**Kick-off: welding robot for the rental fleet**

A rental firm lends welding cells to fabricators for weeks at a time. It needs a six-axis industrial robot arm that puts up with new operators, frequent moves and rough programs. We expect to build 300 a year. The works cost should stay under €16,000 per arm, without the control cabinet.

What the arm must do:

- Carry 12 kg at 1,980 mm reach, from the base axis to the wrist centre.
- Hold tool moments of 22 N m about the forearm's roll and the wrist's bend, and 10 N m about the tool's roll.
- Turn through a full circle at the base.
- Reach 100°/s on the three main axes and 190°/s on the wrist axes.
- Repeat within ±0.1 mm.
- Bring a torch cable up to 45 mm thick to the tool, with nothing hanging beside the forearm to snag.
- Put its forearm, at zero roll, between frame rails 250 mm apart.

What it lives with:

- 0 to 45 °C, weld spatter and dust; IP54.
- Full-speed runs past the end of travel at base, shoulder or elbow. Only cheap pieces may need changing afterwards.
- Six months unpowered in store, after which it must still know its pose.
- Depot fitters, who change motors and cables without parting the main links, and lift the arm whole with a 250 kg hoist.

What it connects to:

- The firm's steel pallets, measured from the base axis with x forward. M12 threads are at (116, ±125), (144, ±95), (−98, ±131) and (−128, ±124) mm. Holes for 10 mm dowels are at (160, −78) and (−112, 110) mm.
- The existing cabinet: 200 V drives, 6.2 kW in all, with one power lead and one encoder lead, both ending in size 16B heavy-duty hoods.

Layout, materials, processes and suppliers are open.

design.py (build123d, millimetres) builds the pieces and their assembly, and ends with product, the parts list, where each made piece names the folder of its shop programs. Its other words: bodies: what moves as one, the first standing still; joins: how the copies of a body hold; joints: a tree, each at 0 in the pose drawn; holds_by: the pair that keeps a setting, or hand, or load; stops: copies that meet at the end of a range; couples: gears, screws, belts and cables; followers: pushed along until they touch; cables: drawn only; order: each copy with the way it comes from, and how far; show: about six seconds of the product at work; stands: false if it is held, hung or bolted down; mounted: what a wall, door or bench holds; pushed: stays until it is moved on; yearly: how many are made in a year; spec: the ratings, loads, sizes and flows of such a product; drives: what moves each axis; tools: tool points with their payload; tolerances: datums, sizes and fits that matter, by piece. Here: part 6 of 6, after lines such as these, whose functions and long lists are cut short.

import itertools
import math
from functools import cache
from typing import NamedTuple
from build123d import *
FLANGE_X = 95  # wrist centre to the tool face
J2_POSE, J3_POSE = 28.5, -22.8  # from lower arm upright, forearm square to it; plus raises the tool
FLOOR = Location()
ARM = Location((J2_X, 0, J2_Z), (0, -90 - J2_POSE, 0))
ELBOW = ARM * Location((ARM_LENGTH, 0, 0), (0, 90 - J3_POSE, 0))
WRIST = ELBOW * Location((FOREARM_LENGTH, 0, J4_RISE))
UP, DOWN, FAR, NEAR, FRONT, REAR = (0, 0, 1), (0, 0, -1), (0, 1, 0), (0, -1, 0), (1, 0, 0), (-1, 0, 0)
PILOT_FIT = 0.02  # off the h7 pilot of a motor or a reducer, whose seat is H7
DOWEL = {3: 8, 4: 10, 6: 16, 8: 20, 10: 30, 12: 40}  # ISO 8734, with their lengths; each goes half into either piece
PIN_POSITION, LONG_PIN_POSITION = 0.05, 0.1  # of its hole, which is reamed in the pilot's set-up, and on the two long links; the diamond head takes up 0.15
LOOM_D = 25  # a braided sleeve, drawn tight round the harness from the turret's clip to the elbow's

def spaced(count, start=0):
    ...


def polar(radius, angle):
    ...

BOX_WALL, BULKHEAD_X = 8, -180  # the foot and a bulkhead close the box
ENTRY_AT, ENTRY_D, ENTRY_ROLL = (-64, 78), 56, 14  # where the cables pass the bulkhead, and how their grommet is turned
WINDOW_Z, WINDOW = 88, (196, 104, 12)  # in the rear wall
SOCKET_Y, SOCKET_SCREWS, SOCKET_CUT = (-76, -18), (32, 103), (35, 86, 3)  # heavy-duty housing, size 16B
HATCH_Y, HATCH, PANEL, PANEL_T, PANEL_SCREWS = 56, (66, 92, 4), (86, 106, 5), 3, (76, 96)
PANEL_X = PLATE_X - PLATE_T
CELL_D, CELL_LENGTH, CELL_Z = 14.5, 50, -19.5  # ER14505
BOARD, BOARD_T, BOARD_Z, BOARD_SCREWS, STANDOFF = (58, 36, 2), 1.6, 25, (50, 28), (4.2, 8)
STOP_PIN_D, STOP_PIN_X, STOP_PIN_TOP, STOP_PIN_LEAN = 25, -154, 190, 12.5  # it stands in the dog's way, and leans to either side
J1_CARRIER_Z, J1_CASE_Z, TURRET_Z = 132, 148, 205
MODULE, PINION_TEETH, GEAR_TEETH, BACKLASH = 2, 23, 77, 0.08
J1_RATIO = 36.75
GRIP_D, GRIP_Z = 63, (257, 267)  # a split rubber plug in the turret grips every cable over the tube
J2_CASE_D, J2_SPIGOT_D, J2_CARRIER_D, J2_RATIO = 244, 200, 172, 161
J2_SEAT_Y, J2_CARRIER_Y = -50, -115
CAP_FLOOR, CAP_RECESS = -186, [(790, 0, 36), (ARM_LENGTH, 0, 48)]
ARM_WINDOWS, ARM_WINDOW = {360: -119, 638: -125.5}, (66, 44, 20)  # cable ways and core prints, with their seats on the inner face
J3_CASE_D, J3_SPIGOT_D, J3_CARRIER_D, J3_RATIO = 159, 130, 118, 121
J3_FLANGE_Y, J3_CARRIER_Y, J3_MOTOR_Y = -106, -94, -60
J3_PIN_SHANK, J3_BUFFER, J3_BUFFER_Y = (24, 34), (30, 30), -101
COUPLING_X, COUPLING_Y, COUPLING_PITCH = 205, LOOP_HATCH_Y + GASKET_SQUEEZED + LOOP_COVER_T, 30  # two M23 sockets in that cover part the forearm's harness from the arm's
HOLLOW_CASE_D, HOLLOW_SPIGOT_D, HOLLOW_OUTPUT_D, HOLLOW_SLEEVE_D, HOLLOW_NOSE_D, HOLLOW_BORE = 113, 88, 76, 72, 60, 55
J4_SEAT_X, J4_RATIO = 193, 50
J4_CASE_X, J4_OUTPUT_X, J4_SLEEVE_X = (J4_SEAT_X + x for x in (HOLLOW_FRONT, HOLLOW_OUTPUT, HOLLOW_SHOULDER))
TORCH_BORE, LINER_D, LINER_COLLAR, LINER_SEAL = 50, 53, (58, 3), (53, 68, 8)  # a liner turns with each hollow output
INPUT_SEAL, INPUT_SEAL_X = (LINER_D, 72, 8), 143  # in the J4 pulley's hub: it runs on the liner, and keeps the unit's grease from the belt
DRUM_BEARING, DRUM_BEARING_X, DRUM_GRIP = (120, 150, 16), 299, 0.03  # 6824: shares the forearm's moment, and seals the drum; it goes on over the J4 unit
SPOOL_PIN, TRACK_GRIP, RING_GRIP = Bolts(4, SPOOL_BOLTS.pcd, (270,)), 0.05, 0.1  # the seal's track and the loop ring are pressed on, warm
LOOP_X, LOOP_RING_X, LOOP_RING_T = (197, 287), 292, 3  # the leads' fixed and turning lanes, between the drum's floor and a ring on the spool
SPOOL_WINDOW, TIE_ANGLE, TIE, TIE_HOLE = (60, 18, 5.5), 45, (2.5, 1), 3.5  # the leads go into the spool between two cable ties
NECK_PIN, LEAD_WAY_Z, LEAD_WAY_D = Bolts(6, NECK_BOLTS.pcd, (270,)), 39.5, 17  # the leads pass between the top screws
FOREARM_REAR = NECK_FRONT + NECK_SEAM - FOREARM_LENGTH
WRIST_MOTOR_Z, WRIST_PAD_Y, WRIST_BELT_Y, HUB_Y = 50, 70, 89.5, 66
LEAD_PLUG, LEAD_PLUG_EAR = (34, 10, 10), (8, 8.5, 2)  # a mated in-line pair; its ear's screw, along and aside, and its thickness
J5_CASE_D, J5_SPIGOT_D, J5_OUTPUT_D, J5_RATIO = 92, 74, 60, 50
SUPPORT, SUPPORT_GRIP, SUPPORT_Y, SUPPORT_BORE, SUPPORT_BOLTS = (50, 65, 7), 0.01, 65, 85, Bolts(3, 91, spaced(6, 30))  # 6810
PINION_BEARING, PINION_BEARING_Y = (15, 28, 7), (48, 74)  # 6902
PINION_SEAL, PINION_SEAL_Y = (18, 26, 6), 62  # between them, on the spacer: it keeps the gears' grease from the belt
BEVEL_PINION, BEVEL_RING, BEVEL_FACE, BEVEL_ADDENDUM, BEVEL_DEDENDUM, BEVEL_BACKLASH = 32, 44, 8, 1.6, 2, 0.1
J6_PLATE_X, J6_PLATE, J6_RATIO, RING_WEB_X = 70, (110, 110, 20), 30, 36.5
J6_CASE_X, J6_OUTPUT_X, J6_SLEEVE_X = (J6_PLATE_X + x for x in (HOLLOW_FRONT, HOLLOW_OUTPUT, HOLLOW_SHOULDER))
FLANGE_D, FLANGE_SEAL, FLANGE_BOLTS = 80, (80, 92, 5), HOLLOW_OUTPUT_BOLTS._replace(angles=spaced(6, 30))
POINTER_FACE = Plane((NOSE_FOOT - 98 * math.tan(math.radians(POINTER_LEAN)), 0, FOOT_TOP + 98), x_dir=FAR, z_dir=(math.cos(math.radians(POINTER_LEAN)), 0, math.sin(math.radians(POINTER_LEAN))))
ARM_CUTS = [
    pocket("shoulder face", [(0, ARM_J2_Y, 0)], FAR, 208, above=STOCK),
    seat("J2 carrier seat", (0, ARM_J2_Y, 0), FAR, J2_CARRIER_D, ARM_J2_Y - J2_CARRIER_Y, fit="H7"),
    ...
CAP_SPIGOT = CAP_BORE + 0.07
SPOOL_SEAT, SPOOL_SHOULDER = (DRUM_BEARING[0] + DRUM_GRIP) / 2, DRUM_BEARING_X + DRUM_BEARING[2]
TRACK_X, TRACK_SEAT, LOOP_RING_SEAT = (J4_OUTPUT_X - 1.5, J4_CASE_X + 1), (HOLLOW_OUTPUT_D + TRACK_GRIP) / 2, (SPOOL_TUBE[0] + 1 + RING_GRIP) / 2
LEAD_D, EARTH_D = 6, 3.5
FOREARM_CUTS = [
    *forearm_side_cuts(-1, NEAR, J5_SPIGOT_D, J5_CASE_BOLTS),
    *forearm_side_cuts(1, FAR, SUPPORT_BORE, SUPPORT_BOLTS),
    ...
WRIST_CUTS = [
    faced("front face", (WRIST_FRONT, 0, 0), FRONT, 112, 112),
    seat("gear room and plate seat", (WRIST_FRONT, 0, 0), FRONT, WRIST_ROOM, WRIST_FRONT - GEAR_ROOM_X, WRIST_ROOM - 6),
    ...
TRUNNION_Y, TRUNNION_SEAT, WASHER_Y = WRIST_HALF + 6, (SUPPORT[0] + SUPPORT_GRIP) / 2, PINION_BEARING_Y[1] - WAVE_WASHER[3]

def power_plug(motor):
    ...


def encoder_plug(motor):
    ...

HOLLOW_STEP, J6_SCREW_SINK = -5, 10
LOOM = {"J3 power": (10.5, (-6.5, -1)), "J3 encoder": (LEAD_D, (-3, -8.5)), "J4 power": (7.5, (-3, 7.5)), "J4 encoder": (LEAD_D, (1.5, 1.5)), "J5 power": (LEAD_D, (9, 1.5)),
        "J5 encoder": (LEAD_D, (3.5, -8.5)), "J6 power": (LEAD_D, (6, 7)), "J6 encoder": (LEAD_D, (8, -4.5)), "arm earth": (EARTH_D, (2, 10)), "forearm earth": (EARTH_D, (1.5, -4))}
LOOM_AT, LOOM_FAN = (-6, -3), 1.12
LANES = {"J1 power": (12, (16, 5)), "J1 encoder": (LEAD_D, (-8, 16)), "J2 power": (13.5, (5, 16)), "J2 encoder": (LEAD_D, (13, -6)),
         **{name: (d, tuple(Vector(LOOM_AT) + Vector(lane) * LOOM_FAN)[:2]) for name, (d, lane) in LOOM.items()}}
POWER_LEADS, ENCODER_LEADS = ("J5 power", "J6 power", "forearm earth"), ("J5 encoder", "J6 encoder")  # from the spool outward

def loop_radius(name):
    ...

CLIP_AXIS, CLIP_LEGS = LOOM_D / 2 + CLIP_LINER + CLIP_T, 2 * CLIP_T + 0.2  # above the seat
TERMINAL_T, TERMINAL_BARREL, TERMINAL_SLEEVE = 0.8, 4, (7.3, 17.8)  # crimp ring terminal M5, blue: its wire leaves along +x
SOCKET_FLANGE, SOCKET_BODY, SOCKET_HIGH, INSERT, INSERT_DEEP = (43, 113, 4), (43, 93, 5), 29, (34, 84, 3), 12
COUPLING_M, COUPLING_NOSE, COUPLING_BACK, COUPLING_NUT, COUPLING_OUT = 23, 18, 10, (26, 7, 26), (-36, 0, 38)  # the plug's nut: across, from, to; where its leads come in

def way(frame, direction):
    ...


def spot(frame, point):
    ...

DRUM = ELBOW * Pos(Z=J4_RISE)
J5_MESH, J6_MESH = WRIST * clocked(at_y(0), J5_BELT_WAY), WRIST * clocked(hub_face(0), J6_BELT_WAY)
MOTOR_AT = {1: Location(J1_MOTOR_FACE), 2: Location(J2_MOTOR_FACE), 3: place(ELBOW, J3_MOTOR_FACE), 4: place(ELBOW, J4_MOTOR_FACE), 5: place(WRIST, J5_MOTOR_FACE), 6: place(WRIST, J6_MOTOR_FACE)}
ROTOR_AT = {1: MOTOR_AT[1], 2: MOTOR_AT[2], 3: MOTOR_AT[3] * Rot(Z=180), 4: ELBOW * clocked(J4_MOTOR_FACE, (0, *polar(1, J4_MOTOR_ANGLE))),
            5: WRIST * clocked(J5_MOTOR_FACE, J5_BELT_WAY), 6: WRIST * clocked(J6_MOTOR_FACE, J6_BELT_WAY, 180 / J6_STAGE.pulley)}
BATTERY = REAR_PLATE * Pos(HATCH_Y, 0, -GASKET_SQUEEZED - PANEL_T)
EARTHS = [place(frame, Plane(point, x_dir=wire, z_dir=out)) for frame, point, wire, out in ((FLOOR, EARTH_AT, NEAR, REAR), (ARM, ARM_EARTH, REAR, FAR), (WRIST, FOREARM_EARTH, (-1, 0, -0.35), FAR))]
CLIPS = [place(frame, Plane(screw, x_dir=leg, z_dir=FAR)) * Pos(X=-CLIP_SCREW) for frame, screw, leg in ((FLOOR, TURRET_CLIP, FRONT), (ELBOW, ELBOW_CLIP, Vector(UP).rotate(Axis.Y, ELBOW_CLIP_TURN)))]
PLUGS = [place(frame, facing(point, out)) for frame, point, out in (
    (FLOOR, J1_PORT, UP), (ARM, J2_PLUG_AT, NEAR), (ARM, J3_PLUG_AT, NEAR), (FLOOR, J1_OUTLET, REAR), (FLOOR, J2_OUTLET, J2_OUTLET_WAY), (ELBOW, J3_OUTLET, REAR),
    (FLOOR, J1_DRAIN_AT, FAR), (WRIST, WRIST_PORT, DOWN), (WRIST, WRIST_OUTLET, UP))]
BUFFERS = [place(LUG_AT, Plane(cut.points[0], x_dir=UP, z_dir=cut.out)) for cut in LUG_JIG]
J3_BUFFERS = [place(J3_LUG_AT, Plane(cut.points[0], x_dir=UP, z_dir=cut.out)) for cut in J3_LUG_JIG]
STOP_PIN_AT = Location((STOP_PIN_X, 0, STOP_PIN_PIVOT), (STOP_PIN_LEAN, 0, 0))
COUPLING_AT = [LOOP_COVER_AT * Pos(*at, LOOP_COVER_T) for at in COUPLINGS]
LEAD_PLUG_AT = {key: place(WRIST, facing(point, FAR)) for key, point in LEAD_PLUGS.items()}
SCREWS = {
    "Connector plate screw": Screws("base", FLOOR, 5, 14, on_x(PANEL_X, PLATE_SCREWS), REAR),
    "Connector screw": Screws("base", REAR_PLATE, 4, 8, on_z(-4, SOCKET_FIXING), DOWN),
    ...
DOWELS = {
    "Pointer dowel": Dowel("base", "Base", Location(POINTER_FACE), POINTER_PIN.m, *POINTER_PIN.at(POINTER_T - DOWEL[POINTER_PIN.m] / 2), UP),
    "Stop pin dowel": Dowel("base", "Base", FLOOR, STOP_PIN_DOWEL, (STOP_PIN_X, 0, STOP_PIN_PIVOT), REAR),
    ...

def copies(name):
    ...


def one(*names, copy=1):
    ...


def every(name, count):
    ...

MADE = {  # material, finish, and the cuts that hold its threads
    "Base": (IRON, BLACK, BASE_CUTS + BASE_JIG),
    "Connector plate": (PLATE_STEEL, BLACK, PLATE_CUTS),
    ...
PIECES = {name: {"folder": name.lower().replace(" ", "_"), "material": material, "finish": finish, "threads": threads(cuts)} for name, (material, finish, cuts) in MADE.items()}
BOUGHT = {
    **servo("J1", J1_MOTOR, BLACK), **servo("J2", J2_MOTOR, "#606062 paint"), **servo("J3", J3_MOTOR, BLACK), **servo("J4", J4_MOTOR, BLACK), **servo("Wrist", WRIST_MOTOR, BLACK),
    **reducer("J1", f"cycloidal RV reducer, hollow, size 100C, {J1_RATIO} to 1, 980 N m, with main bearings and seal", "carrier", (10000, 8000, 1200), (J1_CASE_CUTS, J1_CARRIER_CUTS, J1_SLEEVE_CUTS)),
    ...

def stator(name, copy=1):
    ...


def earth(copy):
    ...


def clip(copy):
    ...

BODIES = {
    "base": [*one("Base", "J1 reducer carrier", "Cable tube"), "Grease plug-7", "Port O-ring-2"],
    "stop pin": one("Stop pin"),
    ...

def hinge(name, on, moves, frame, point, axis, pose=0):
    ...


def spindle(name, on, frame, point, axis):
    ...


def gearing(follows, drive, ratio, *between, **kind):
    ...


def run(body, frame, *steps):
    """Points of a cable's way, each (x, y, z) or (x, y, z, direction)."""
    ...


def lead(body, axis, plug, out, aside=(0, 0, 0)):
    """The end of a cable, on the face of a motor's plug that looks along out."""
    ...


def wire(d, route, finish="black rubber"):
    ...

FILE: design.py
def in_lane(route, lane, side=FRONT):
    """A bundle's way, moved aside for one of its cables."""
    side, before, moved = Vector(side), route[0][2], []
    for body, point, along in route:
        side, before = side - (before + along) * side.dot(along) / (1 + before.dot(along)), along
        moved.append((body, point + side * lane[0] + along.cross(side) * lane[1], along))
    return moved


def bent(body, frame, radius, *corners):
    """A way from corner to corner, with a bend at each; the first and the last only give the headings."""
    steps = []
    for before, corner, after in zip(*([Vector(point) for point in corners[k:]] for k in range(3))):
        a, b = (corner - before).normalized(), (after - corner).normalized()
        half = math.radians(a.get_angle(b)) / 2
        reach, rise = radius * math.tan(half), radius / math.cos(half) - radius
        steps += [(*(corner - a * reach), a), (*(corner + (b - a).normalized() * rise), a + b), (*(corner + b * reach), b)]
    return run(body, frame, *steps)


def through(body, frame, point, along, before=8, after=8):
    """Straight through a clip, a grommet or a grip."""
    return run(body, frame, *((*(Vector(point) + Vector(along) * step), along) for step in (-before, after)))


def onward(body, frame, radius, start, corners, end):
    """From the last point of one way, round corners, to the first of the next."""
    local = lambda point: (frame.inverse() * Location(point)).position
    (_, a, leaving), (_, b, arriving), (first, *between, last) = start[-1], end[0], corners
    return bent(body, frame, radius, local(a), local(a + leaving * first), *between, local(b - arriving * last), local(b))


def joined(body, frame, radius, start, corners, end):
    """Corners begin with the length that runs straight on from the start, and end with that before the end."""
    return [*start, *onward(body, frame, radius, start, corners, end), *end]


def free_loop(first, second, frame, radius, start, corners, end):
    """Its first two bends ride on the first body."""
    bends = onward(second, frame, radius, start, corners, end)
    return [*start, *((first, *point[1:]) for point in bends[:6]), *bends[6:], *end]


def helix(body, radius, angles, heights):
    """Clockwise about J1, and down."""
    (start, end), (top, foot) = angles, heights
    fall = (foot - top) / math.radians(start - end)
    return run(body, FLOOR, *((*polar(radius, angle), top + fall * math.radians(start - angle), (*polar(radius, angle - 90), fall)) for angle in range(start, end - 1, -45)))


# The cables are all for torsion and continuous flexing. They lie loose in a coil in the base and up the J1 tube: 1.15 m between the grips in the bulkhead and the turret,
# so that J1 twists them by 160 degrees a metre. At J2 and J3 the sleeved bundle stands in a free loop between a clip and a clamping grommet. At J4 the wrist's leads roll in two
# opposed U's of 7.5 diameters' radius, greased, and stacked between the turned spool and the bored drum so that none can pass another. The loops' points ride on one link or the other here
INSERT_X, EARTH_WIRE = PANEL_X + INSERT_DEEP, "#8fb52a plastic"
BEND, COIL_BEND, BUNDLE_BEND, FREE_BEND = 3.25, 55, 41, 90  # a fixed cable's radius, in diameters; the bundles' radii
ENTRY = through("base", FLOOR, (BULKHEAD_X, *ENTRY_AT), FRONT, 3, BOX_WALL + 3)
COIL = joined("base", FLOOR, COIL_BEND, joined("base", FLOOR, COIL_BEND, ENTRY, (32, 41), helix("base", 100, (90, -225), (68, 19))), (44, (37, 58, 34), (6, -2, 87), 5), run("base", FLOOR, (0, 0, 130, UP)))
GRIP = through("turret", FLOOR, (0, 0, GRIP_Z[1]), UP, GRIP_Z[1] - GRIP_Z[0] + 3, 3)
LOWER_WINDOW, UPPER_WINDOW = ((x, y, 0) for x, y in ARM_WINDOWS.items())
J2_LOOP = free_loop("turret", "lower arm", ARM, FREE_BEND, through("turret", CLIPS[0], (0, 0, CLIP_AXIS), NEAR), (81, (410, -5, 295), (600, 100, 180), 56), through("lower arm", ARM, LOWER_WINDOW, NEAR, 6, 3))
J3_LOOP = free_loop("lower arm", "elbow", ELBOW, FREE_BEND, through("lower arm", ARM, UPPER_WINDOW, FAR, 3, 6), (52, (-275, 222, -315), (-205, 178, -115), 80), through("elbow", CLIPS[1], (0, 0, CLIP_AXIS), FAR))
CHIMNEY = onward("turret", FLOOR, BUNDLE_BEND, in_lane(GRIP, LOOM_AT), (17, (-8, 23, 319), (-5, 25, 436), 12), J2_LOOP)
TO_ELBOW = joined("lower arm", ARM, BUNDLE_BEND, J2_LOOP, (47, 42), J3_LOOP)
PINS = {"J1 power": (-65, 78), "J1 encoder": (-32, 90), "J2 power": (-65, 108), "J2 encoder": (-18, 63), "J3 power": (-79, 64), "J3 encoder": (-32, 50), "J4 power": (-80, 79),
        "J4 encoder": (-32, 62), "J5 power": (-76, 86), "J5 encoder": (-24, 57), "J6 power": (-82, 91), "J6 encoder": (-24, 90), "arm earth": (-91, 96), "forearm earth": (-65, 69)}  # where each cable leaves its connector's insert, as y and z


def from_base(name):
    """From its connector to the top of the turret's grip."""
    d, lane = LANES[name]
    coil = in_lane(COIL, lane, (0, *polar(1, ENTRY_ROLL)))
    return joined("base", FLOOR, BEND * d, run("base", FLOOR, (INSERT_X, *PINS[name], FRONT)), (13, 20) if "encoder" in name else (16, 16), coil) + in_lane(GRIP, lane)


def up_the_arm(name, sleeve=TO_ELBOW):
    lane = Vector(LOOM[name][1])
    return from_base(name) + in_lane(CHIMNEY[:6], tuple(lane * LOOM_FAN)) + in_lane(CHIMNEY[6:] + sleeve, tuple(lane))


def cable(name, body, frame, start, corners, end):
    """A cable that comes along start, and goes on alone to its end."""
    d = LANES[name][0]
    return wire(d, joined(body, frame, BEND * d, start, corners, end), EARTH_WIRE if "earth" in name else "black rubber")


def turret_cable(axis, kind, corners, aside=(0, 0, 0)):
    return cable(f"J{axis} {kind}", "turret", FLOOR, from_base(f"J{axis} {kind}"), corners, lead("turret", axis, MOTOR_PLUGS[kind], REAR, aside))


def elbow_cable(axis, kind, corners, outlet):
    return cable(f"J{axis} {kind}", "elbow", ELBOW, up_the_arm(f"J{axis} {kind}"), corners, lead("elbow", axis, MOTOR_PLUGS[kind], outlet))


def to_drum(name, corners, across, out):
    """To its place in the gland of an M23 plug."""
    return cable(name, "elbow", ELBOW, up_the_arm(name), corners, run("elbow", COUPLING_AT[name in ENCODER_LEADS], (COUPLING_OUT[0], across, COUPLING_OUT[2] + out, FRONT)))


def terminal(body, copy):
    return run(body, EARTHS[copy], (TERMINAL_SLEEVE[1], 0, TERMINAL_BARREL / 2, REAR))


MOTOR_PLUGS = {"power": power_plug, "encoder": encoder_plug}
LOOP_TURN, LOOP_BEND = 132, 20  # from the far side to where a U begins, with J4 at zero; the radius of the middle lead's bend behind its socket
LEAD_WAY_PLACES = ("J6 encoder", "J5 encoder", "J5 power", "forearm earth", "J6 power")  # round the lead way


def j4_loop(name):
    """A lead from its socket round the drum, through its U, and back round the spool to its tie. The motors' leads go down, the encoders' up."""
    radius, middle, sense = loop_radius(name), loop_radius(POWER_LEADS[1]), 1 if name in ENCODER_LEADS else -1
    (out, back), half, bend, rise = LOOP_X, (LOOP_X[1] - LOOP_X[0]) / 2, LOOP_BEND + middle - radius, COUPLING_PITCH / 2 + LOOP_BEND
    meet = math.degrees(math.asin(rise / (middle + LOOP_BEND)))
    socket = (COUPLING_X, COUPLING_Y - COUPLING_BACK, sense * (rise - bend))
    corner = (COUPLING_X, polar(middle + LOOP_BEND, meet)[0] - bend * math.tan(math.radians(45 - meet / 2)), socket[2])
    on_drum = lambda x, angle, forward, around: (x, *polar(radius, sense * angle), (forward, *polar(around, sense * (angle + 90))))
    u_turn = [on_drum(out + half - along, LOOP_TURN + math.degrees(aside / radius), aside, along) for along, aside in (polar(half, turn) for turn in (45, 90, 135))]
    return [*run("elbow", DRUM, (*socket, NEAR)), *bent("elbow", DRUM, bend, socket, corner, (COUPLING_X, *polar(radius, sense * meet))),
            *run("elbow", DRUM, on_drum((COUPLING_X + out) / 2, 60, out - COUPLING_X, 50), *(on_drum(out, angle, 0, 1) for angle in (95, LOOP_TURN))),
            *run("forearm", DRUM, *u_turn, *(on_drum(back, angle, 0, -1) for angle in (LOOP_TURN, 100, 70, TIE_ANGLE - 2)))]


def down_the_neck(name, corners):
    """On through the spool's window, and along the outside of the torch tube into the motors' bay."""
    y, z = polar(LEAD_WAY_D / 2 - LEAD_D / 2 - 0.3, spaced(len(LEAD_WAY_PLACES), 90)[LEAD_WAY_PLACES.index(name)])
    lead_way = through("forearm", WRIST, (FOREARM_REAR, y, LEAD_WAY_Z + z), FRONT, 22, 23)
    return joined("forearm", DRUM, BEND * LANES[name][0], j4_loop(name), corners, lead_way)


def wrist_leads(axis, kind, in_neck, to_plug, outlet, from_motor):
    """Two lengths: from the drum's socket to the rear of an in-line pair, and the motor's own lead to its front."""
    name = f"J{axis} {kind}"
    rear, front = (run("forearm", LEAD_PLUG_AT[axis, kind], (end * LEAD_PLUG[0] / 2, 0, LEAD_PLUG[2] / 2, (-end, 0, 0))) for end in (-1, 1))
    motor = [(body, point, -along) for body, point, along in lead("forearm", axis, MOTOR_PLUGS[kind], outlet)]
    return [cable(name, "forearm", WRIST, down_the_neck(name, in_neck), to_plug, rear), cable(name, "forearm", WRIST, motor, from_motor, front)]


BOARD_PLUGS = {"J1": (-14, -9), "J2": (14, -9), "J3": (0, 11)}  # on the battery board


def board_plug(name):
    return BOARD_PLUGS[name][0], BOARD_Z + BOARD_PLUGS[name][1], STANDOFF[1] + BOARD_T

# The cabinet holds the mains fuses, the drives with their overload trips, the brake outputs and the stop circuit, which cuts the drives and lets the brakes fall.
#   Power connector (pins): three phases of 200 V from each axis's drive, and earth. Rated / peak current, cores, and pins a phase:
#       J1 10 / 30 A, 4 x 1.5 mm2, one of 40 A; J2 14 / 42 A, 4 x 2.5, two of 40 A; J3 7 / 21 A, 4 x 1.0, one of 40 A; J4 2.8 / 8.4 A, 4 x 0.5, and J5 and J6 1.1 / 3.3 A, 4 x 0.25, one of 10 A.
#       24 V for each brake, on two more cores of its motor's cable: J1 0.8 A, J2 1.0, J3 0.6, J4 0.3, J5 and J6 0.25; a pin of 10 A each, and one for their common return.
#   Encoder connector (sockets): 5 V, 0.1 A and an RS-485 pair from each drive to its encoder, and 3.6 V, 0.05 mA each from the two cells, by the battery board's diodes and 100 mA fuse.
#   With brake cores, screen and sheath the motors' cables are 12, 13.5, 10.5, 7.5, 6 and 6 across, and the encoders' 6.
#   The leads of J5 and J6 part at the two M23 plugs on the drum, and at in-line plugs under the far cover.
#   Base, lower arm and forearm each have an earth screw and a wire of 2.5 mm2 from the power connector (0.03 ohm at most); turret and elbow are earthed by their large motors' cores, on bare seats.
CABLES = [
    turret_cable(1, "power", (37, 48)),
    turret_cable(1, "encoder", (6, (-6, 36, 314), (6, 66, 425), 16)),
    turret_cable(2, "power", (19, (2, 80, 351), (0, 82, 465), 30), (0, -12, 20)),
    turret_cable(2, "encoder", (22, (36, 16, 289), (44, 201, 302), (21, 209, 414), 22)),
    elbow_cable(3, "power", (42, (40, 125, 35), (-12, 129, -59), 10), DOWN),
    elbow_cable(3, "encoder", (19, (40, 84, 70), (-8, 128, 19), 17), DOWN),
    elbow_cable(4, "power", (15, (187, 86, 88), 14), FAR),
    elbow_cable(4, "encoder", (14, (160, 96, 95), (232, 79, 94), 15), FAR),
    to_drum("J5 power", (28, 11), 0, -3.5),
    to_drum("J6 power", (32, (139, 119, 176), 10), 3, 2.5),
    to_drum("forearm earth", (18, (79, 102, 119), 11), -3, 2),
    to_drum("J5 encoder", (22, 11), 0, 3.5),
    to_drum("J6 encoder", (25, 11), 0, -3.5),
    *wrist_leads(5, "power", (15, (285, 49, -3), (350, 38, 21), 3),
                 (31, (-401, 38, 53), (-401, 68, 65), (-427, 76, 42), 14), DOWN, (5, (-401, 43, 68), (-352, 79, 57), 23)),
    *wrist_leads(5, "encoder", (17, (279, 38, -14), (340, 28, 15), (423, 14, 32), 15),
                 (31, (-408, 25, 52), (-407, 75, 46), (-423, 80, 15), 20), DOWN, (23, (-350, 78, 18), 22)),
    *wrist_leads(6, "power", (25, (272, 36, 13), (356, 34, 14), (434, 25, 25), 4),
                 (17, (-405, 65, 33), (-396, 88, 17), (-372, 73, 5), 9), FAR, (16, (-363, 78, 35), (-310, 95, -4), (-272, 102, -14), (-267, 66, 24), 3)),
    *wrist_leads(6, "encoder", (24, (292, 39, -4), (332, 21, 25), (400, 13, 41), 7),
                 (19, (-381, 78, 31), (-365, 83, -10), 6), FAR, (20, (-341, 10, 36), (-347, 76, 40), (-316, 92, 34), (-283, 88, 14), 17)),
    cable("arm earth", "lower arm", ARM, up_the_arm("arm earth", J2_LOOP[:-3]), (6, (352, -85, 18), (385, -100, 20), 8), terminal("lower arm", 1)),
    cable("forearm earth", "forearm", WRIST, down_the_neck("forearm earth", (26, (292, 47, -8), (345, 38, 4), (408, 29, 16), 3)), (6, (-377, 67, 30), (-354, 83, 18), 4), terminal("forearm", 2)),
    *(wire(LOOM_D, loom) for loom in (J2_LOOP, J3_LOOP)),
    *(wire(2, run("base", BATTERY, (side * CELL_LENGTH / 2, CELL_Z + side * CELL_D / 2, PANEL_T + CELL_D / 2, (side, 0, 0)), (side * 34, CELL_Z + side * CELL_D / 2 + 3, 21), (side * 22, 6, 32), (*board_plug(plug), DOWN)), "red plastic")
      for side, plug in ((-1, "J1"), (1, "J2"))),
    wire(3, run("base", BATTERY, (*board_plug("J3"), UP), (-14, 34, 42), (-56, 32, 44)) + run("base", FLOOR, (INSERT_X, SOCKET_Y[1] + 8, WINDOW_Z + 30, REAR))),
    wire(EARTH_D, run("base", FLOOR, (INSERT_X, SOCKET_Y[0], WINDOW_Z + 36, FRONT)) + terminal("base", 0), EARTH_WIRE)]


# ------------------------------------------------------------------------------------------------ order
def put(names, frame=FLOOR, out=UP, travel=200):
    return {"put": names, "from": way(frame, out), "travel": travel}


def fit(*names):
    """Sets of screws, each from its own side."""
    return [put(copies(name), SCREWS[name].frame, SCREWS[name].out, SCREWS[name].length + 5) for name in names]


def fit_aside(name, lift, aside):
    """Screws that have something behind them: lifted clear, then taken the way that aside gives for their place."""
    these = SCREWS[name]
    return [{"put": [copy], "path": [way(these.frame, these.out) * lift, way(these.frame, aside(*point)).normalized() * 200]} for copy, point in zip(copies(name), these.points)]


def group(name, first, *steps):
    return {"group": name, "steps": [{"put": first}, *steps]}


def unit(name, output):
    return one(f"{name} reducer case", f"{name} reducer {output}", f"{name} reducer input")


def motor_unit(name, copy=1):
    return stator(name, copy) + one(f"{name} motor rotor", copy=copy)


def belt_motor(name, axis, copy):
    return group(f"J{axis} drive", motor_unit(name, copy), put(one(f"{name} motor plate", copy=copy), MOTOR_AT[axis], UP, 40), *fit(f"J{axis} motor screw"),
                 put(one(f"{name} motor pulley", copy=copy), MOTOR_AT[axis], UP, 40), put(one(f"{name} set screw", copy=copy), ROTOR_AT[axis], FRONT, 20))


def plug_in(*numbers):
    return [put([f"Grease plug-{k}"], PLUGS[k - 1], UP, 15) for k in numbers]


def pin(*names):
    return [put(one(name), DOWELS[name].frame, DOWELS[name].out, DOWEL[DOWELS[name].d] + 2) for name in names]


def clip_on(copy, screw):
    return [put(clip(copy), CLIPS[copy - 1], UP, 60), *fit(screw)]


def earth_on(copy, screw):
    return [put(earth(copy), EARTHS[copy - 1], UP, 60), *fit(screw)]


def bearing(name, copy=1):
    return one(f"{name} bearing inner ring", f"{name} bearing outer ring", copy=copy)


# Every screw goes in with thread-locking compound, which also seals the threads that go through a wall; the grease plugs,
# the J4 pulley's face and the wrist's flanges take liquid sealant. None of this is listed as a join
# The belts are endless: each is laid on with its motor slid in, and drawn tight before the plate's screws are
# The wrist's belts slide sideways onto their driven pulleys, so the loose flanges go on after them.
ORDER = [
    {"put": ["Base-1"]}, group("tube", one("Cable tube"), put(one("Tube O-ring"))), put(["@tube"], out=DOWN, travel=280), *fit("Tube screw"), put(one("Stop pin"), STOP_PIN_AT), put(one("Stop pin dowel"), out=REAR),
    *pin("J1 carrier dowel", "Pointer dowel"), *plug_in(7),
    group("J1 reducer", unit("J1", "carrier"), put(one("Centre gear")), *fit("Centre gear screw"), put(one("Case O-ring")), put(["Carrier O-ring-1", "Port O-ring-2"], out=DOWN)),
    group("turret", one("Turret"), put(one("Tube seal"), out=DOWN), *pin("J1 case dowel", "J2 case dowel"), put(["@J1 reducer"], out=DOWN), *fit("J1 case bolt"), *plug_in(1, 4, 5)),
    put(["@turret"]), *fit("J1 carrier bolt"), {"put": one("Turret cable grip"), "path": [Vector(UP) * 14, Vector(FAR) * 200]},
    group("J1 drive", motor_unit("J1"), put(one("J1 motor O-ring"), out=DOWN), put(one("J1 pinion"), out=DOWN), put(one("Pinion washer"), out=DOWN), *fit("J1 pinion screw")),
    put(["@J1 drive"], travel=350), *fit("J1 motor screw"),
    put(one("Zero pointer"), Location(POINTER_FACE)), *fit("Pointer screw"), put(one("Stop dog"), out=FRONT), *fit("Dog screw", "Web screw"), *pin("Near dog dowel", "Far dog dowel"),
    put(one("Stop block"), out=NEAR), *fit("Stop block screw"),

    group("J2 reducer", unit("J2", "carrier"), put(["Case O-ring-2"], out=FAR), put(one("Centre O-ring", "Port O-ring"), out=NEAR)),
    put(["@J2 reducer"], out=NEAR, travel=250), *fit("J2 case bolt"),
    group("J2 drive", motor_unit("J2"), put(one("J2 motor O-ring"), out=NEAR)), put(["@J2 drive"], out=FAR), *fit("J2 motor screw"), put(copies("J2 input screw"), out=NEAR), *clip_on(1, "Turret clip screw"),
    group("J3 reducer", unit("J3", "carrier"), put(one("J3 case O-ring"), out=NEAR), put(one("Elbow O-ring"), out=FAR)),
    group("stop lug", one("Stop lug"), *(put([f"Buffer-{k + 1}"], at, UP, 20) for k, at in enumerate(BUFFERS))),
    group("J3 stop lug", one("J3 stop lug"), *(put([f"J3 buffer-{k + 1}"], at, UP, 20) for k, at in enumerate(J3_BUFFERS))),
    group("lower arm", one("Lower arm"), *pin("J2 carrier dowel", "Lug dowel", "J3 lug dowel", "J3 case dowel"), put(["@stop lug"], out=FAR), *fit("Lug screw"),
          put(["@J3 reducer"], out=FAR), *fit("J3 case bolt"), put(["@J3 stop lug"], out=FAR), *fit("J3 lug screw"), *plug_in(2, 3), *earth_on(2, "Arm earth screw"),
          *(put([copy], out=FAR) for copy in every("Harness plate", 4)), *fit("Harness plate screw"), put(every("Harness grommet", 2), out=FAR)),
    put(["@lower arm"], out=NEAR), put(one("J2 load disc"), out=NEAR), *fit("J2 carrier bolt"),

    group("elbow", one("Elbow"), *pin("J3 carrier dowel"), put(one("J3 stop pin"), out=NEAR), *fit("J3 stop screw")),
    put(["@elbow"], out=FAR), put(one("J3 load ring"), out=FAR), *fit("J3 carrier bolt"),
    group("J3 drive", motor_unit("J3"), put(["Elbow O-ring-2"], out=NEAR)), put(["@J3 drive"], out=FAR), *fit("J3 motor screw"),
    put(copies("J3 input screw"), out=NEAR), put(one("Hub cap"), out=NEAR), *plug_in(6),
    put(one("Wedge cover"), ELBOW, FRONT), *fit("Wedge screw"),
    group("fork", one("Forearm"), *pin("Neck dowel", "J5 case dowel")),
    group("forearm", one("Neck"), *pin("Spool dowel"), put(["@fork"], ELBOW, FRONT), put(copies("Neck screw"), ELBOW, REAR, 240), put(one("Torch tube"), ELBOW, REAR, 250)),
    group("spool", one("J4 spool"), put(one("Seal track"), ELBOW, REAR), put(one("J4 liner"), ELBOW, REAR), *pin("J4 output dowel")),
    group("J4 reducer", unit("J4", "output"), *pin("J4 case dowel"), put(["Flange seal-2"], ELBOW, FRONT), put(["@spool"], ELBOW, FRONT), put(copies("J4 output screw"), ELBOW, FRONT),
          put(["@forearm"], ELBOW, FRONT), put(copies("Spool screw"), ELBOW, REAR), put(bearing("Drum"), ELBOW, REAR), put(one("Loop ring"), ELBOW, REAR),
          {"put": one("Power lead tie", "Encoder lead tie"), "in_place": "tied"}),
    put(["@J4 reducer"], ELBOW, FRONT, 250), *fit("J4 case screw"), put(one("J4 pulley"), ELBOW, REAR, 40), *fit("J4 pulley screw"), put(one("Input seal"), ELBOW, REAR, 40),
    belt_motor("J4", 4, 1), {"put": ["@J4 drive"], "path": [way(ELBOW, REAR) * 108, Vector(FAR) * 200]}, {"put": one("J4 belt"), "in_place": "wound"}, *fit("J4 plate screw"),
    group("J4 cover", one("J4 cover"), put(["Liner seal-2"], ELBOW, FRONT)), put(one("J4 gasket"), ELBOW, REAR, 50), put(["@J4 cover"], ELBOW, REAR, 50), *fit_aside("J4 cover screw", 45, lambda x, y, z: FAR if y > 0 else NEAR),
    put(one("Side gasket"), out=NEAR), put(one("Cable bushing", "Side plate"), out=NEAR), *fit("Bushing screw", "Side plate screw", "Blanking screw", "Drum blanking screw"), *clip_on(2, "Elbow clip screw"),
    group("loop cover", one("Loop cover"), put(one("Wrist power socket", "Wrist encoder socket"), out=FAR), *fit("Socket screw")),
    put(one("Loop gasket"), out=FAR), put(["@loop cover"], out=FAR), *fit("Loop cover screw"), put(one("Wrist power plug", "Wrist encoder plug"), out=FAR),

    group("wrist", one("Wrist body"), *pin("J5 output dowel"), put(one("Liner seal"), WRIST, REAR), *plug_in(8, 9)), put(["@wrist"], WRIST, FRONT),
    put(unit("J5", "output"), out=NEAR), *fit("J5 case screw"), put(copies("J5 output screw"), out=FAR),
    group("pinion", one("Bevel pinion"), put(one("Pinion shim"), out=FAR)),
    group("trunnion", one("Trunnion"), put(bearing("Support"), out=FAR), put(one("Pinion seal"), out=NEAR), put(bearing("Pinion"), out=NEAR), put(["@pinion"], out=NEAR),
          put(one("Pinion spacer"), out=FAR), put(one("Wave washer"), out=FAR), put(bearing("Pinion", 2), out=FAR), put(one("Pinion key"), J6_MESH, FRONT, 20)),
    put(["@trunnion"], out=FAR), *fit("Trunnion screw"), put(one("Bearing plate"), out=FAR), *fit("Bearing plate screw"),
    put(one("Wrist pulley"), out=NEAR), put(one("J6 pulley"), out=FAR),
    belt_motor("Wrist", 5, 1), put(["@J5 drive"], out=NEAR), belt_motor("Wrist", 6, 2), put(["@J6 drive"], out=FAR),
    put(every("Motor lead plug", 2) + every("Encoder lead plug", 2), out=FAR), *fit("Lead plug screw"), *earth_on(3, "Forearm earth screw"),
    {"put": one("J5 belt", "J6 belt"), "in_place": "wound"}, put(one("Wrist pulley flange"), out=NEAR), put(one("J6 pulley flange"), out=FAR),
    *fit("J5 pulley screw", "J6 pulley screw", "J5 plate screw", "J6 plate screw"),
    group("head", one("J6 plate"), *pin("Head dowel", "J6 case dowel"), put(unit("J6", "output"), WRIST, FRONT), *fit("J6 case screw"),
          put(one("Ring shim"), WRIST, REAR), put(one("Bevel ring"), WRIST, REAR), *fit("Bevel ring screw"), put(one("Flange seal"), WRIST, FRONT)),
    put(["@head"], WRIST, FRONT), *fit_aside("Head screw", 27, lambda x, y, z: (0, y, 0)), put(one("J6 liner"), WRIST, FRONT),
    group("flange", one("Tool flange"), *pin("Flange dowel")), put(["@flange"], WRIST, FRONT), *fit("Flange screw"),
    put(["Cover gasket-1"], out=NEAR), put(one("Near cover"), out=NEAR), put(["Cover gasket-2"], out=FAR), put(one("Far cover"), out=FAR), *fit("Near cover screw", "Far cover screw"),

    put(one("Entry grommet"), out=REAR), *earth_on(1, "Earth screw"),
    group("rear plate", one("Connector plate"), *(put([f"{name} connector-1", *every(f"{name} connector latch", 2)], out=REAR) for name in ("Power", "Encoder")), *fit("Connector screw")),
    put(one("Plate gasket"), out=REAR), put(["@rear plate"], out=REAR), *fit("Connector plate screw"),
    group("battery", one("Battery panel"), put(every("Standoff", 4), out=REAR), put(one("Battery board"), out=FRONT), *fit("Board screw"),
          put(["Cell-1"], out=FRONT), put(["Cell-2"], out=FRONT), put(one("Cell pad"), out=FRONT), put(one("Battery clamp"), out=FRONT), *fit("Battery clamp screw")),
    put(one("Panel gasket"), out=REAR), put(["@battery"], out=REAR), *fit("Battery panel screw")]


def drive(axis, name, rated, peak, speed, copy=1):
    return {"joint": axis, "by": one(f"{name} motor stator", f"{name} motor rotor", copy=copy), "rated": rated, "peak": peak, "speed": speed, "brake": True}


def seats(cuts, position=PIN_POSITION):
    """The seats among the cuts that have a fit, and the diamond pins' holes, each by a point on its axis."""
    return [{"at": Vector(cut.points[0]) - Vector(cut.out) * cut.depth / 2, "d": cut.d} | ({"size": cut.fit} if cut.fit else {"size": "H7", "position": position})
            for cut in cuts if cut.fit or cut.name == "dowel"]


def skins(*fits):
    """A turned piece's fits, each (radius, z, size)."""
    return [{"at": (radius, 0, z), "size": size} for radius, z, size in fits]


def lip_track(d, z):
    """Plunge-ground, for a seal's lip."""
    return {"at": (d / 2, 0, z), "size": "h8", "ra": LIP_RA}


def in_line(cuts, *names, position=PIN_POSITION):
    """Two bores that are cut from one zero, from the far side; the far one is the datum, after the face it stands in."""
    bores = sorted((cut for cut in cuts if cut.name in names), key=lambda cut: -cut.points[0][1])
    far, near = seats(bores)
    return {"datums": [Vector(bores[0].points[0]) + Vector(FRONT) * (bores[0].d / 2 + 2), far["at"] + Vector(UP) * bores[0].d / 2],
            "features": [far, near | {"position": IN_LINE}, *seats([cut for cut in cuts if cut not in bores], position)]}


IN_LINE, LIP_RA = 0.05, 0.4  # the two pairs of J5 bores are then 0.05 off at most, and the spigots of trunnion and bearing plate float 0.1
FITS = {name: seats(cuts) for name, (_, _, cuts) in MADE.items() if seats(cuts)} | {
    "Lower arm": seats(ARM_CUTS, LONG_PIN_POSITION),
    "Hub cap": skins((CAP_SPIGOT / 2, CAP_FLOOR + 4, "h6")),
    "J3 stop pin": skins(((J3_PIN_SHANK[0] - PILOT_FIT) / 2, -10, "h6")),
    "J4 spool": skins((SPOOL_SEAT, DRUM_BEARING_X + 6, "js6"), (TRACK_SEAT, J4_OUTPUT_X + 4, "js6"), (LOOP_RING_SEAT, LOOP_RING_X + 4, "js6")),
    "Loop ring": skins((LOOP_RING_SEAT - RING_GRIP / 2, LOOP_RING_X + 4, "H6")),
    "Seal track": [*skins((HOLLOW_OUTPUT_D / 2, J4_OUTPUT_X + 4, "H6")), lip_track(FLANGE_D, J4_CASE_X - 3)],
    "J4 liner": [lip_track(LINER_D, INPUT_SEAL_X)],
    "Pinion spacer": [lip_track(PINION_SEAL[0], PINION_SEAL_Y)],
    "Trunnion": skins((TRUNNION_SEAT, SUPPORT_Y + 3, "js6"), *((PINION_BEARING[1] / 2, y + 3, "H7") for y in PINION_BEARING_Y)),
    "Bearing plate": skins((SUPPORT[1] / 2, SUPPORT_Y + 3, "H7"))}
TOLERANCES = {name: {"features": features} for name, features in FITS.items()} | {
    "Forearm": in_line(FOREARM_CUTS, "hub bore", position=LONG_PIN_POSITION), "Wrist body": in_line(WRIST_CUTS, "trunnion bore", "J5 pilot bore"), "together": [["Turret", "Stop dog"]]}


def plain(value):
    """Vectors and tuples as lists of rounded numbers."""
    if isinstance(value, dict):
        return {key: plain(item) for key, item in value.items()}
    if isinstance(value, (list, tuple, Vector)):
        return [plain(item) for item in value]
    return round(value, 6) if isinstance(value, float) else value


product = plain({
    "name": "Six-axis industrial robot arm",
    "yearly": 300,
    "pieces": PIECES | BOUGHT,
    "bodies": {body: pieces + [copy for name, these in SCREWS.items() if these.body == body for copy in copies(name)] + one(*(name for name, this in DOWELS.items() if this.body == body))
               for body, pieces in BODIES.items()},
    "joins": [[*pair, "press"] for pair in (
        one("Tube seal", "Turret"), one("Hub cap", "Lower arm"), one("Liner seal", "Wrist body"), one("Flange seal", "J6 reducer case"), ["Liner seal-2", "J4 cover-1"], ["Flange seal-2", "J4 reducer case-1"],
        one("Support bearing inner ring", "Trunnion"), one("Drum bearing inner ring", "J4 spool"), one("Entry grommet", "Base"), one("Turret cable grip", "Turret"),
        one("Seal track", "J4 spool"), one("Loop ring", "J4 spool"), one("Input seal", "J4 pulley"), one("Pinion seal", "Trunnion"),
        *([copy, "Battery panel-1"] for copy in every("Standoff", 4)), *(one(name, this.piece) for name, this in DOWELS.items()))]
    + [[*one(f"{name} lead tie", "J4 spool"), "tie"] for name in ("Power", "Encoder")]
    + [[*pair, "glue"] for pair in (one("J6 liner", "Tool flange"), one("J4 liner", "J4 spool"), one("Torch tube", "Forearm"), one("Cell pad", "Battery clamp"))],  # retaining compound; the pad is self-adhesive
    "joints": [  # the controller keeps the ranges; J1's pin and the buffers of J2 and J3 only catch an overrun
        hinge("J1", "base", "turret", FLOOR, (0, 0, TURRET_Z), UP),
        hinge("J2", "turret", "lower arm", ARM, (0, J2_SEAT_Y, 0), NEAR, J2_POSE),
        hinge("J3", "lower arm", "elbow", ELBOW, (0, J3_FLANGE_Y, 0), NEAR, J3_POSE),
        hinge("J4", "elbow", "forearm", DRUM, (J4_OUTPUT_X, 0, 0), FRONT),
        hinge("J5", "forearm", "wrist", WRIST, (0, 0, 0), NEAR),
        hinge("J6", "wrist", "flange", WRIST, (J6_OUTPUT_X, 0, 0), FRONT),
        hinge("stop pin", "base", "stop pin", STOP_PIN_AT, (0, 0, 0), REAR) | {"range": [0, 2 * STOP_PIN_LEAN], "holds_by": "load"},
        spindle("J1 input", "turret", FLOOR, (0, 0, TURRET_Z), UP),
        spindle("J1 rotor", "turret", MOTOR_AT[1], (0, 0, 0), DOWN),
        spindle("J2 rotor", "turret", MOTOR_AT[2], (0, 0, 0), UP),
        spindle("J3 rotor", "elbow", MOTOR_AT[3], (0, 0, 0), UP),
        spindle("J4 input", "elbow", DRUM, (J4_SEAT_X, 0, 0), FRONT),
        spindle("J4 rotor", "elbow", MOTOR_AT[4], (0, 0, 0), DOWN),
        spindle("J5 input", "forearm", WRIST, (0, -HUB_Y, 0), NEAR),
        spindle("J5 rotor", "forearm", MOTOR_AT[5], (0, 0, 0), UP),
        spindle("J6 input", "wrist", WRIST, (J6_PLATE_X + HOLLOW_STEP, 0, 0), FRONT),
        spindle("J6 pinion", "wrist", WRIST, (0, HUB_Y, 0), FAR),
        spindle("J6 rotor", "forearm", MOTOR_AT[6], (0, 0, 0), UP)],
    "stops": [{"joint": "stop pin", "at": at, "between": one("Stop pin", "Base")} for at in (0, 2 * STOP_PIN_LEAN)],
    "followers": [{"joint": "stop pin", "between": one("Stop pin", "Stop dog"), "pushed": True}],
    "couples": [
        gearing("J1 input", "J1", -J1_RATIO, "J1 reducer input", "J1 reducer carrier", unit=True),
        gearing("J1 rotor", "J1 input", -GEAR_TEETH / PINION_TEETH, "J1 pinion", "Centre gear"),
        gearing("J2 rotor", "J2", J2_RATIO, "J2 reducer input", "J2 reducer carrier", unit=True),
        gearing("J3 rotor", "J3", J3_RATIO - 1, "J3 reducer input", "J3 reducer carrier", unit=True),
        gearing("J4 input", "J4", -J4_RATIO, "J4 reducer input", "J4 reducer output", unit=True),
        {"follows": "J4 rotor", "drive": "J4 input", "between": one("J4 motor pulley", "J4 pulley"), "belt": "J4 belt-1"},
        gearing("J5 input", "J5", -J5_RATIO, "J5 reducer input", "J5 reducer output", unit=True),
        {"follows": "J5 rotor", "drive": "J5 input", "between": one("Wrist motor pulley", "Wrist pulley"), "belt": "J5 belt-1"},
        gearing("J6 input", "J6", -J6_RATIO, "J6 reducer input", "J6 reducer output", unit=True),
        gearing("J6 pinion", "J6 input", -BEVEL_RING / BEVEL_PINION, "Bevel pinion", "Bevel ring"),
        # The J6 pinion lies on the J5 axis, so J5 turns J6 by 1 in 41 too, and the controller takes that off
        {"follows": "J6 rotor", "drive": "J6 pinion", "between": ["Wrist motor pulley-2", "J6 pulley-1"], "belt": "J6 belt-1"}],
    # Top speed asks 3,090 rpm of J2's motor, 3,980 of J4's and 4,770 of J6's. The drives of J4 and J6 keep to their reducers' ratings; the wrist's load asks 22 and 9.8 N m.
    # Their motors bring 2.29 and 1.76 N m to the units' inputs: rated torque takes 0.86 and 0.67 of that, and the rest is left for the drag of units and seals.
    "drives": [drive("J1", "J1", 620, 1860, 145), drive("J2", "J2", 1078, 2695, 115), drive("J3", "J3", 412, 1029, 150), drive("J4", "J4", 43, 92, 265),
               drive("J5", "Wrist", 25, 56, 215), drive("J6", "Wrist", 20, 48, 260, 2) | {"with": "J5"}],
    "tools": [{"on": "Tool flange-1", "at": spot(WRIST, (FLANGE_X, 0, 0)), "payload_kg": 12}],
    "tolerances": TOLERANCES,
    "cables": CABLES,
    "order": ORDER,
    "show": [
        {"move": {"J1": -50, "J2": -60, "J3": 10, "J5": -50}, "seconds": 1.4},
        {"move": {"J1": 10, "J2": -70, "J3": 25, "J4": 40, "J5": -65, "J6": 120}, "seconds": 1.6, "steady": True},
        {"move": {"J1": 45, "J2": -25, "J3": 30, "J4": -130, "J5": 70, "J6": -240}, "seconds": 1.6},
        {"move": {"J1": 0, "J2": 0, "J3": 0, "J4": 0, "J5": 0, "J6": 0}, "seconds": 1.4}],
    "stands": False,
    "mounted": ["Base-1"],  # by eight M12 anchors, inside a fence whose gate stops the drives
    "spec": {"grams": 198000, "volts": 200, "watts": 6200, "ip": 54, "celsius": [0, 45]}})
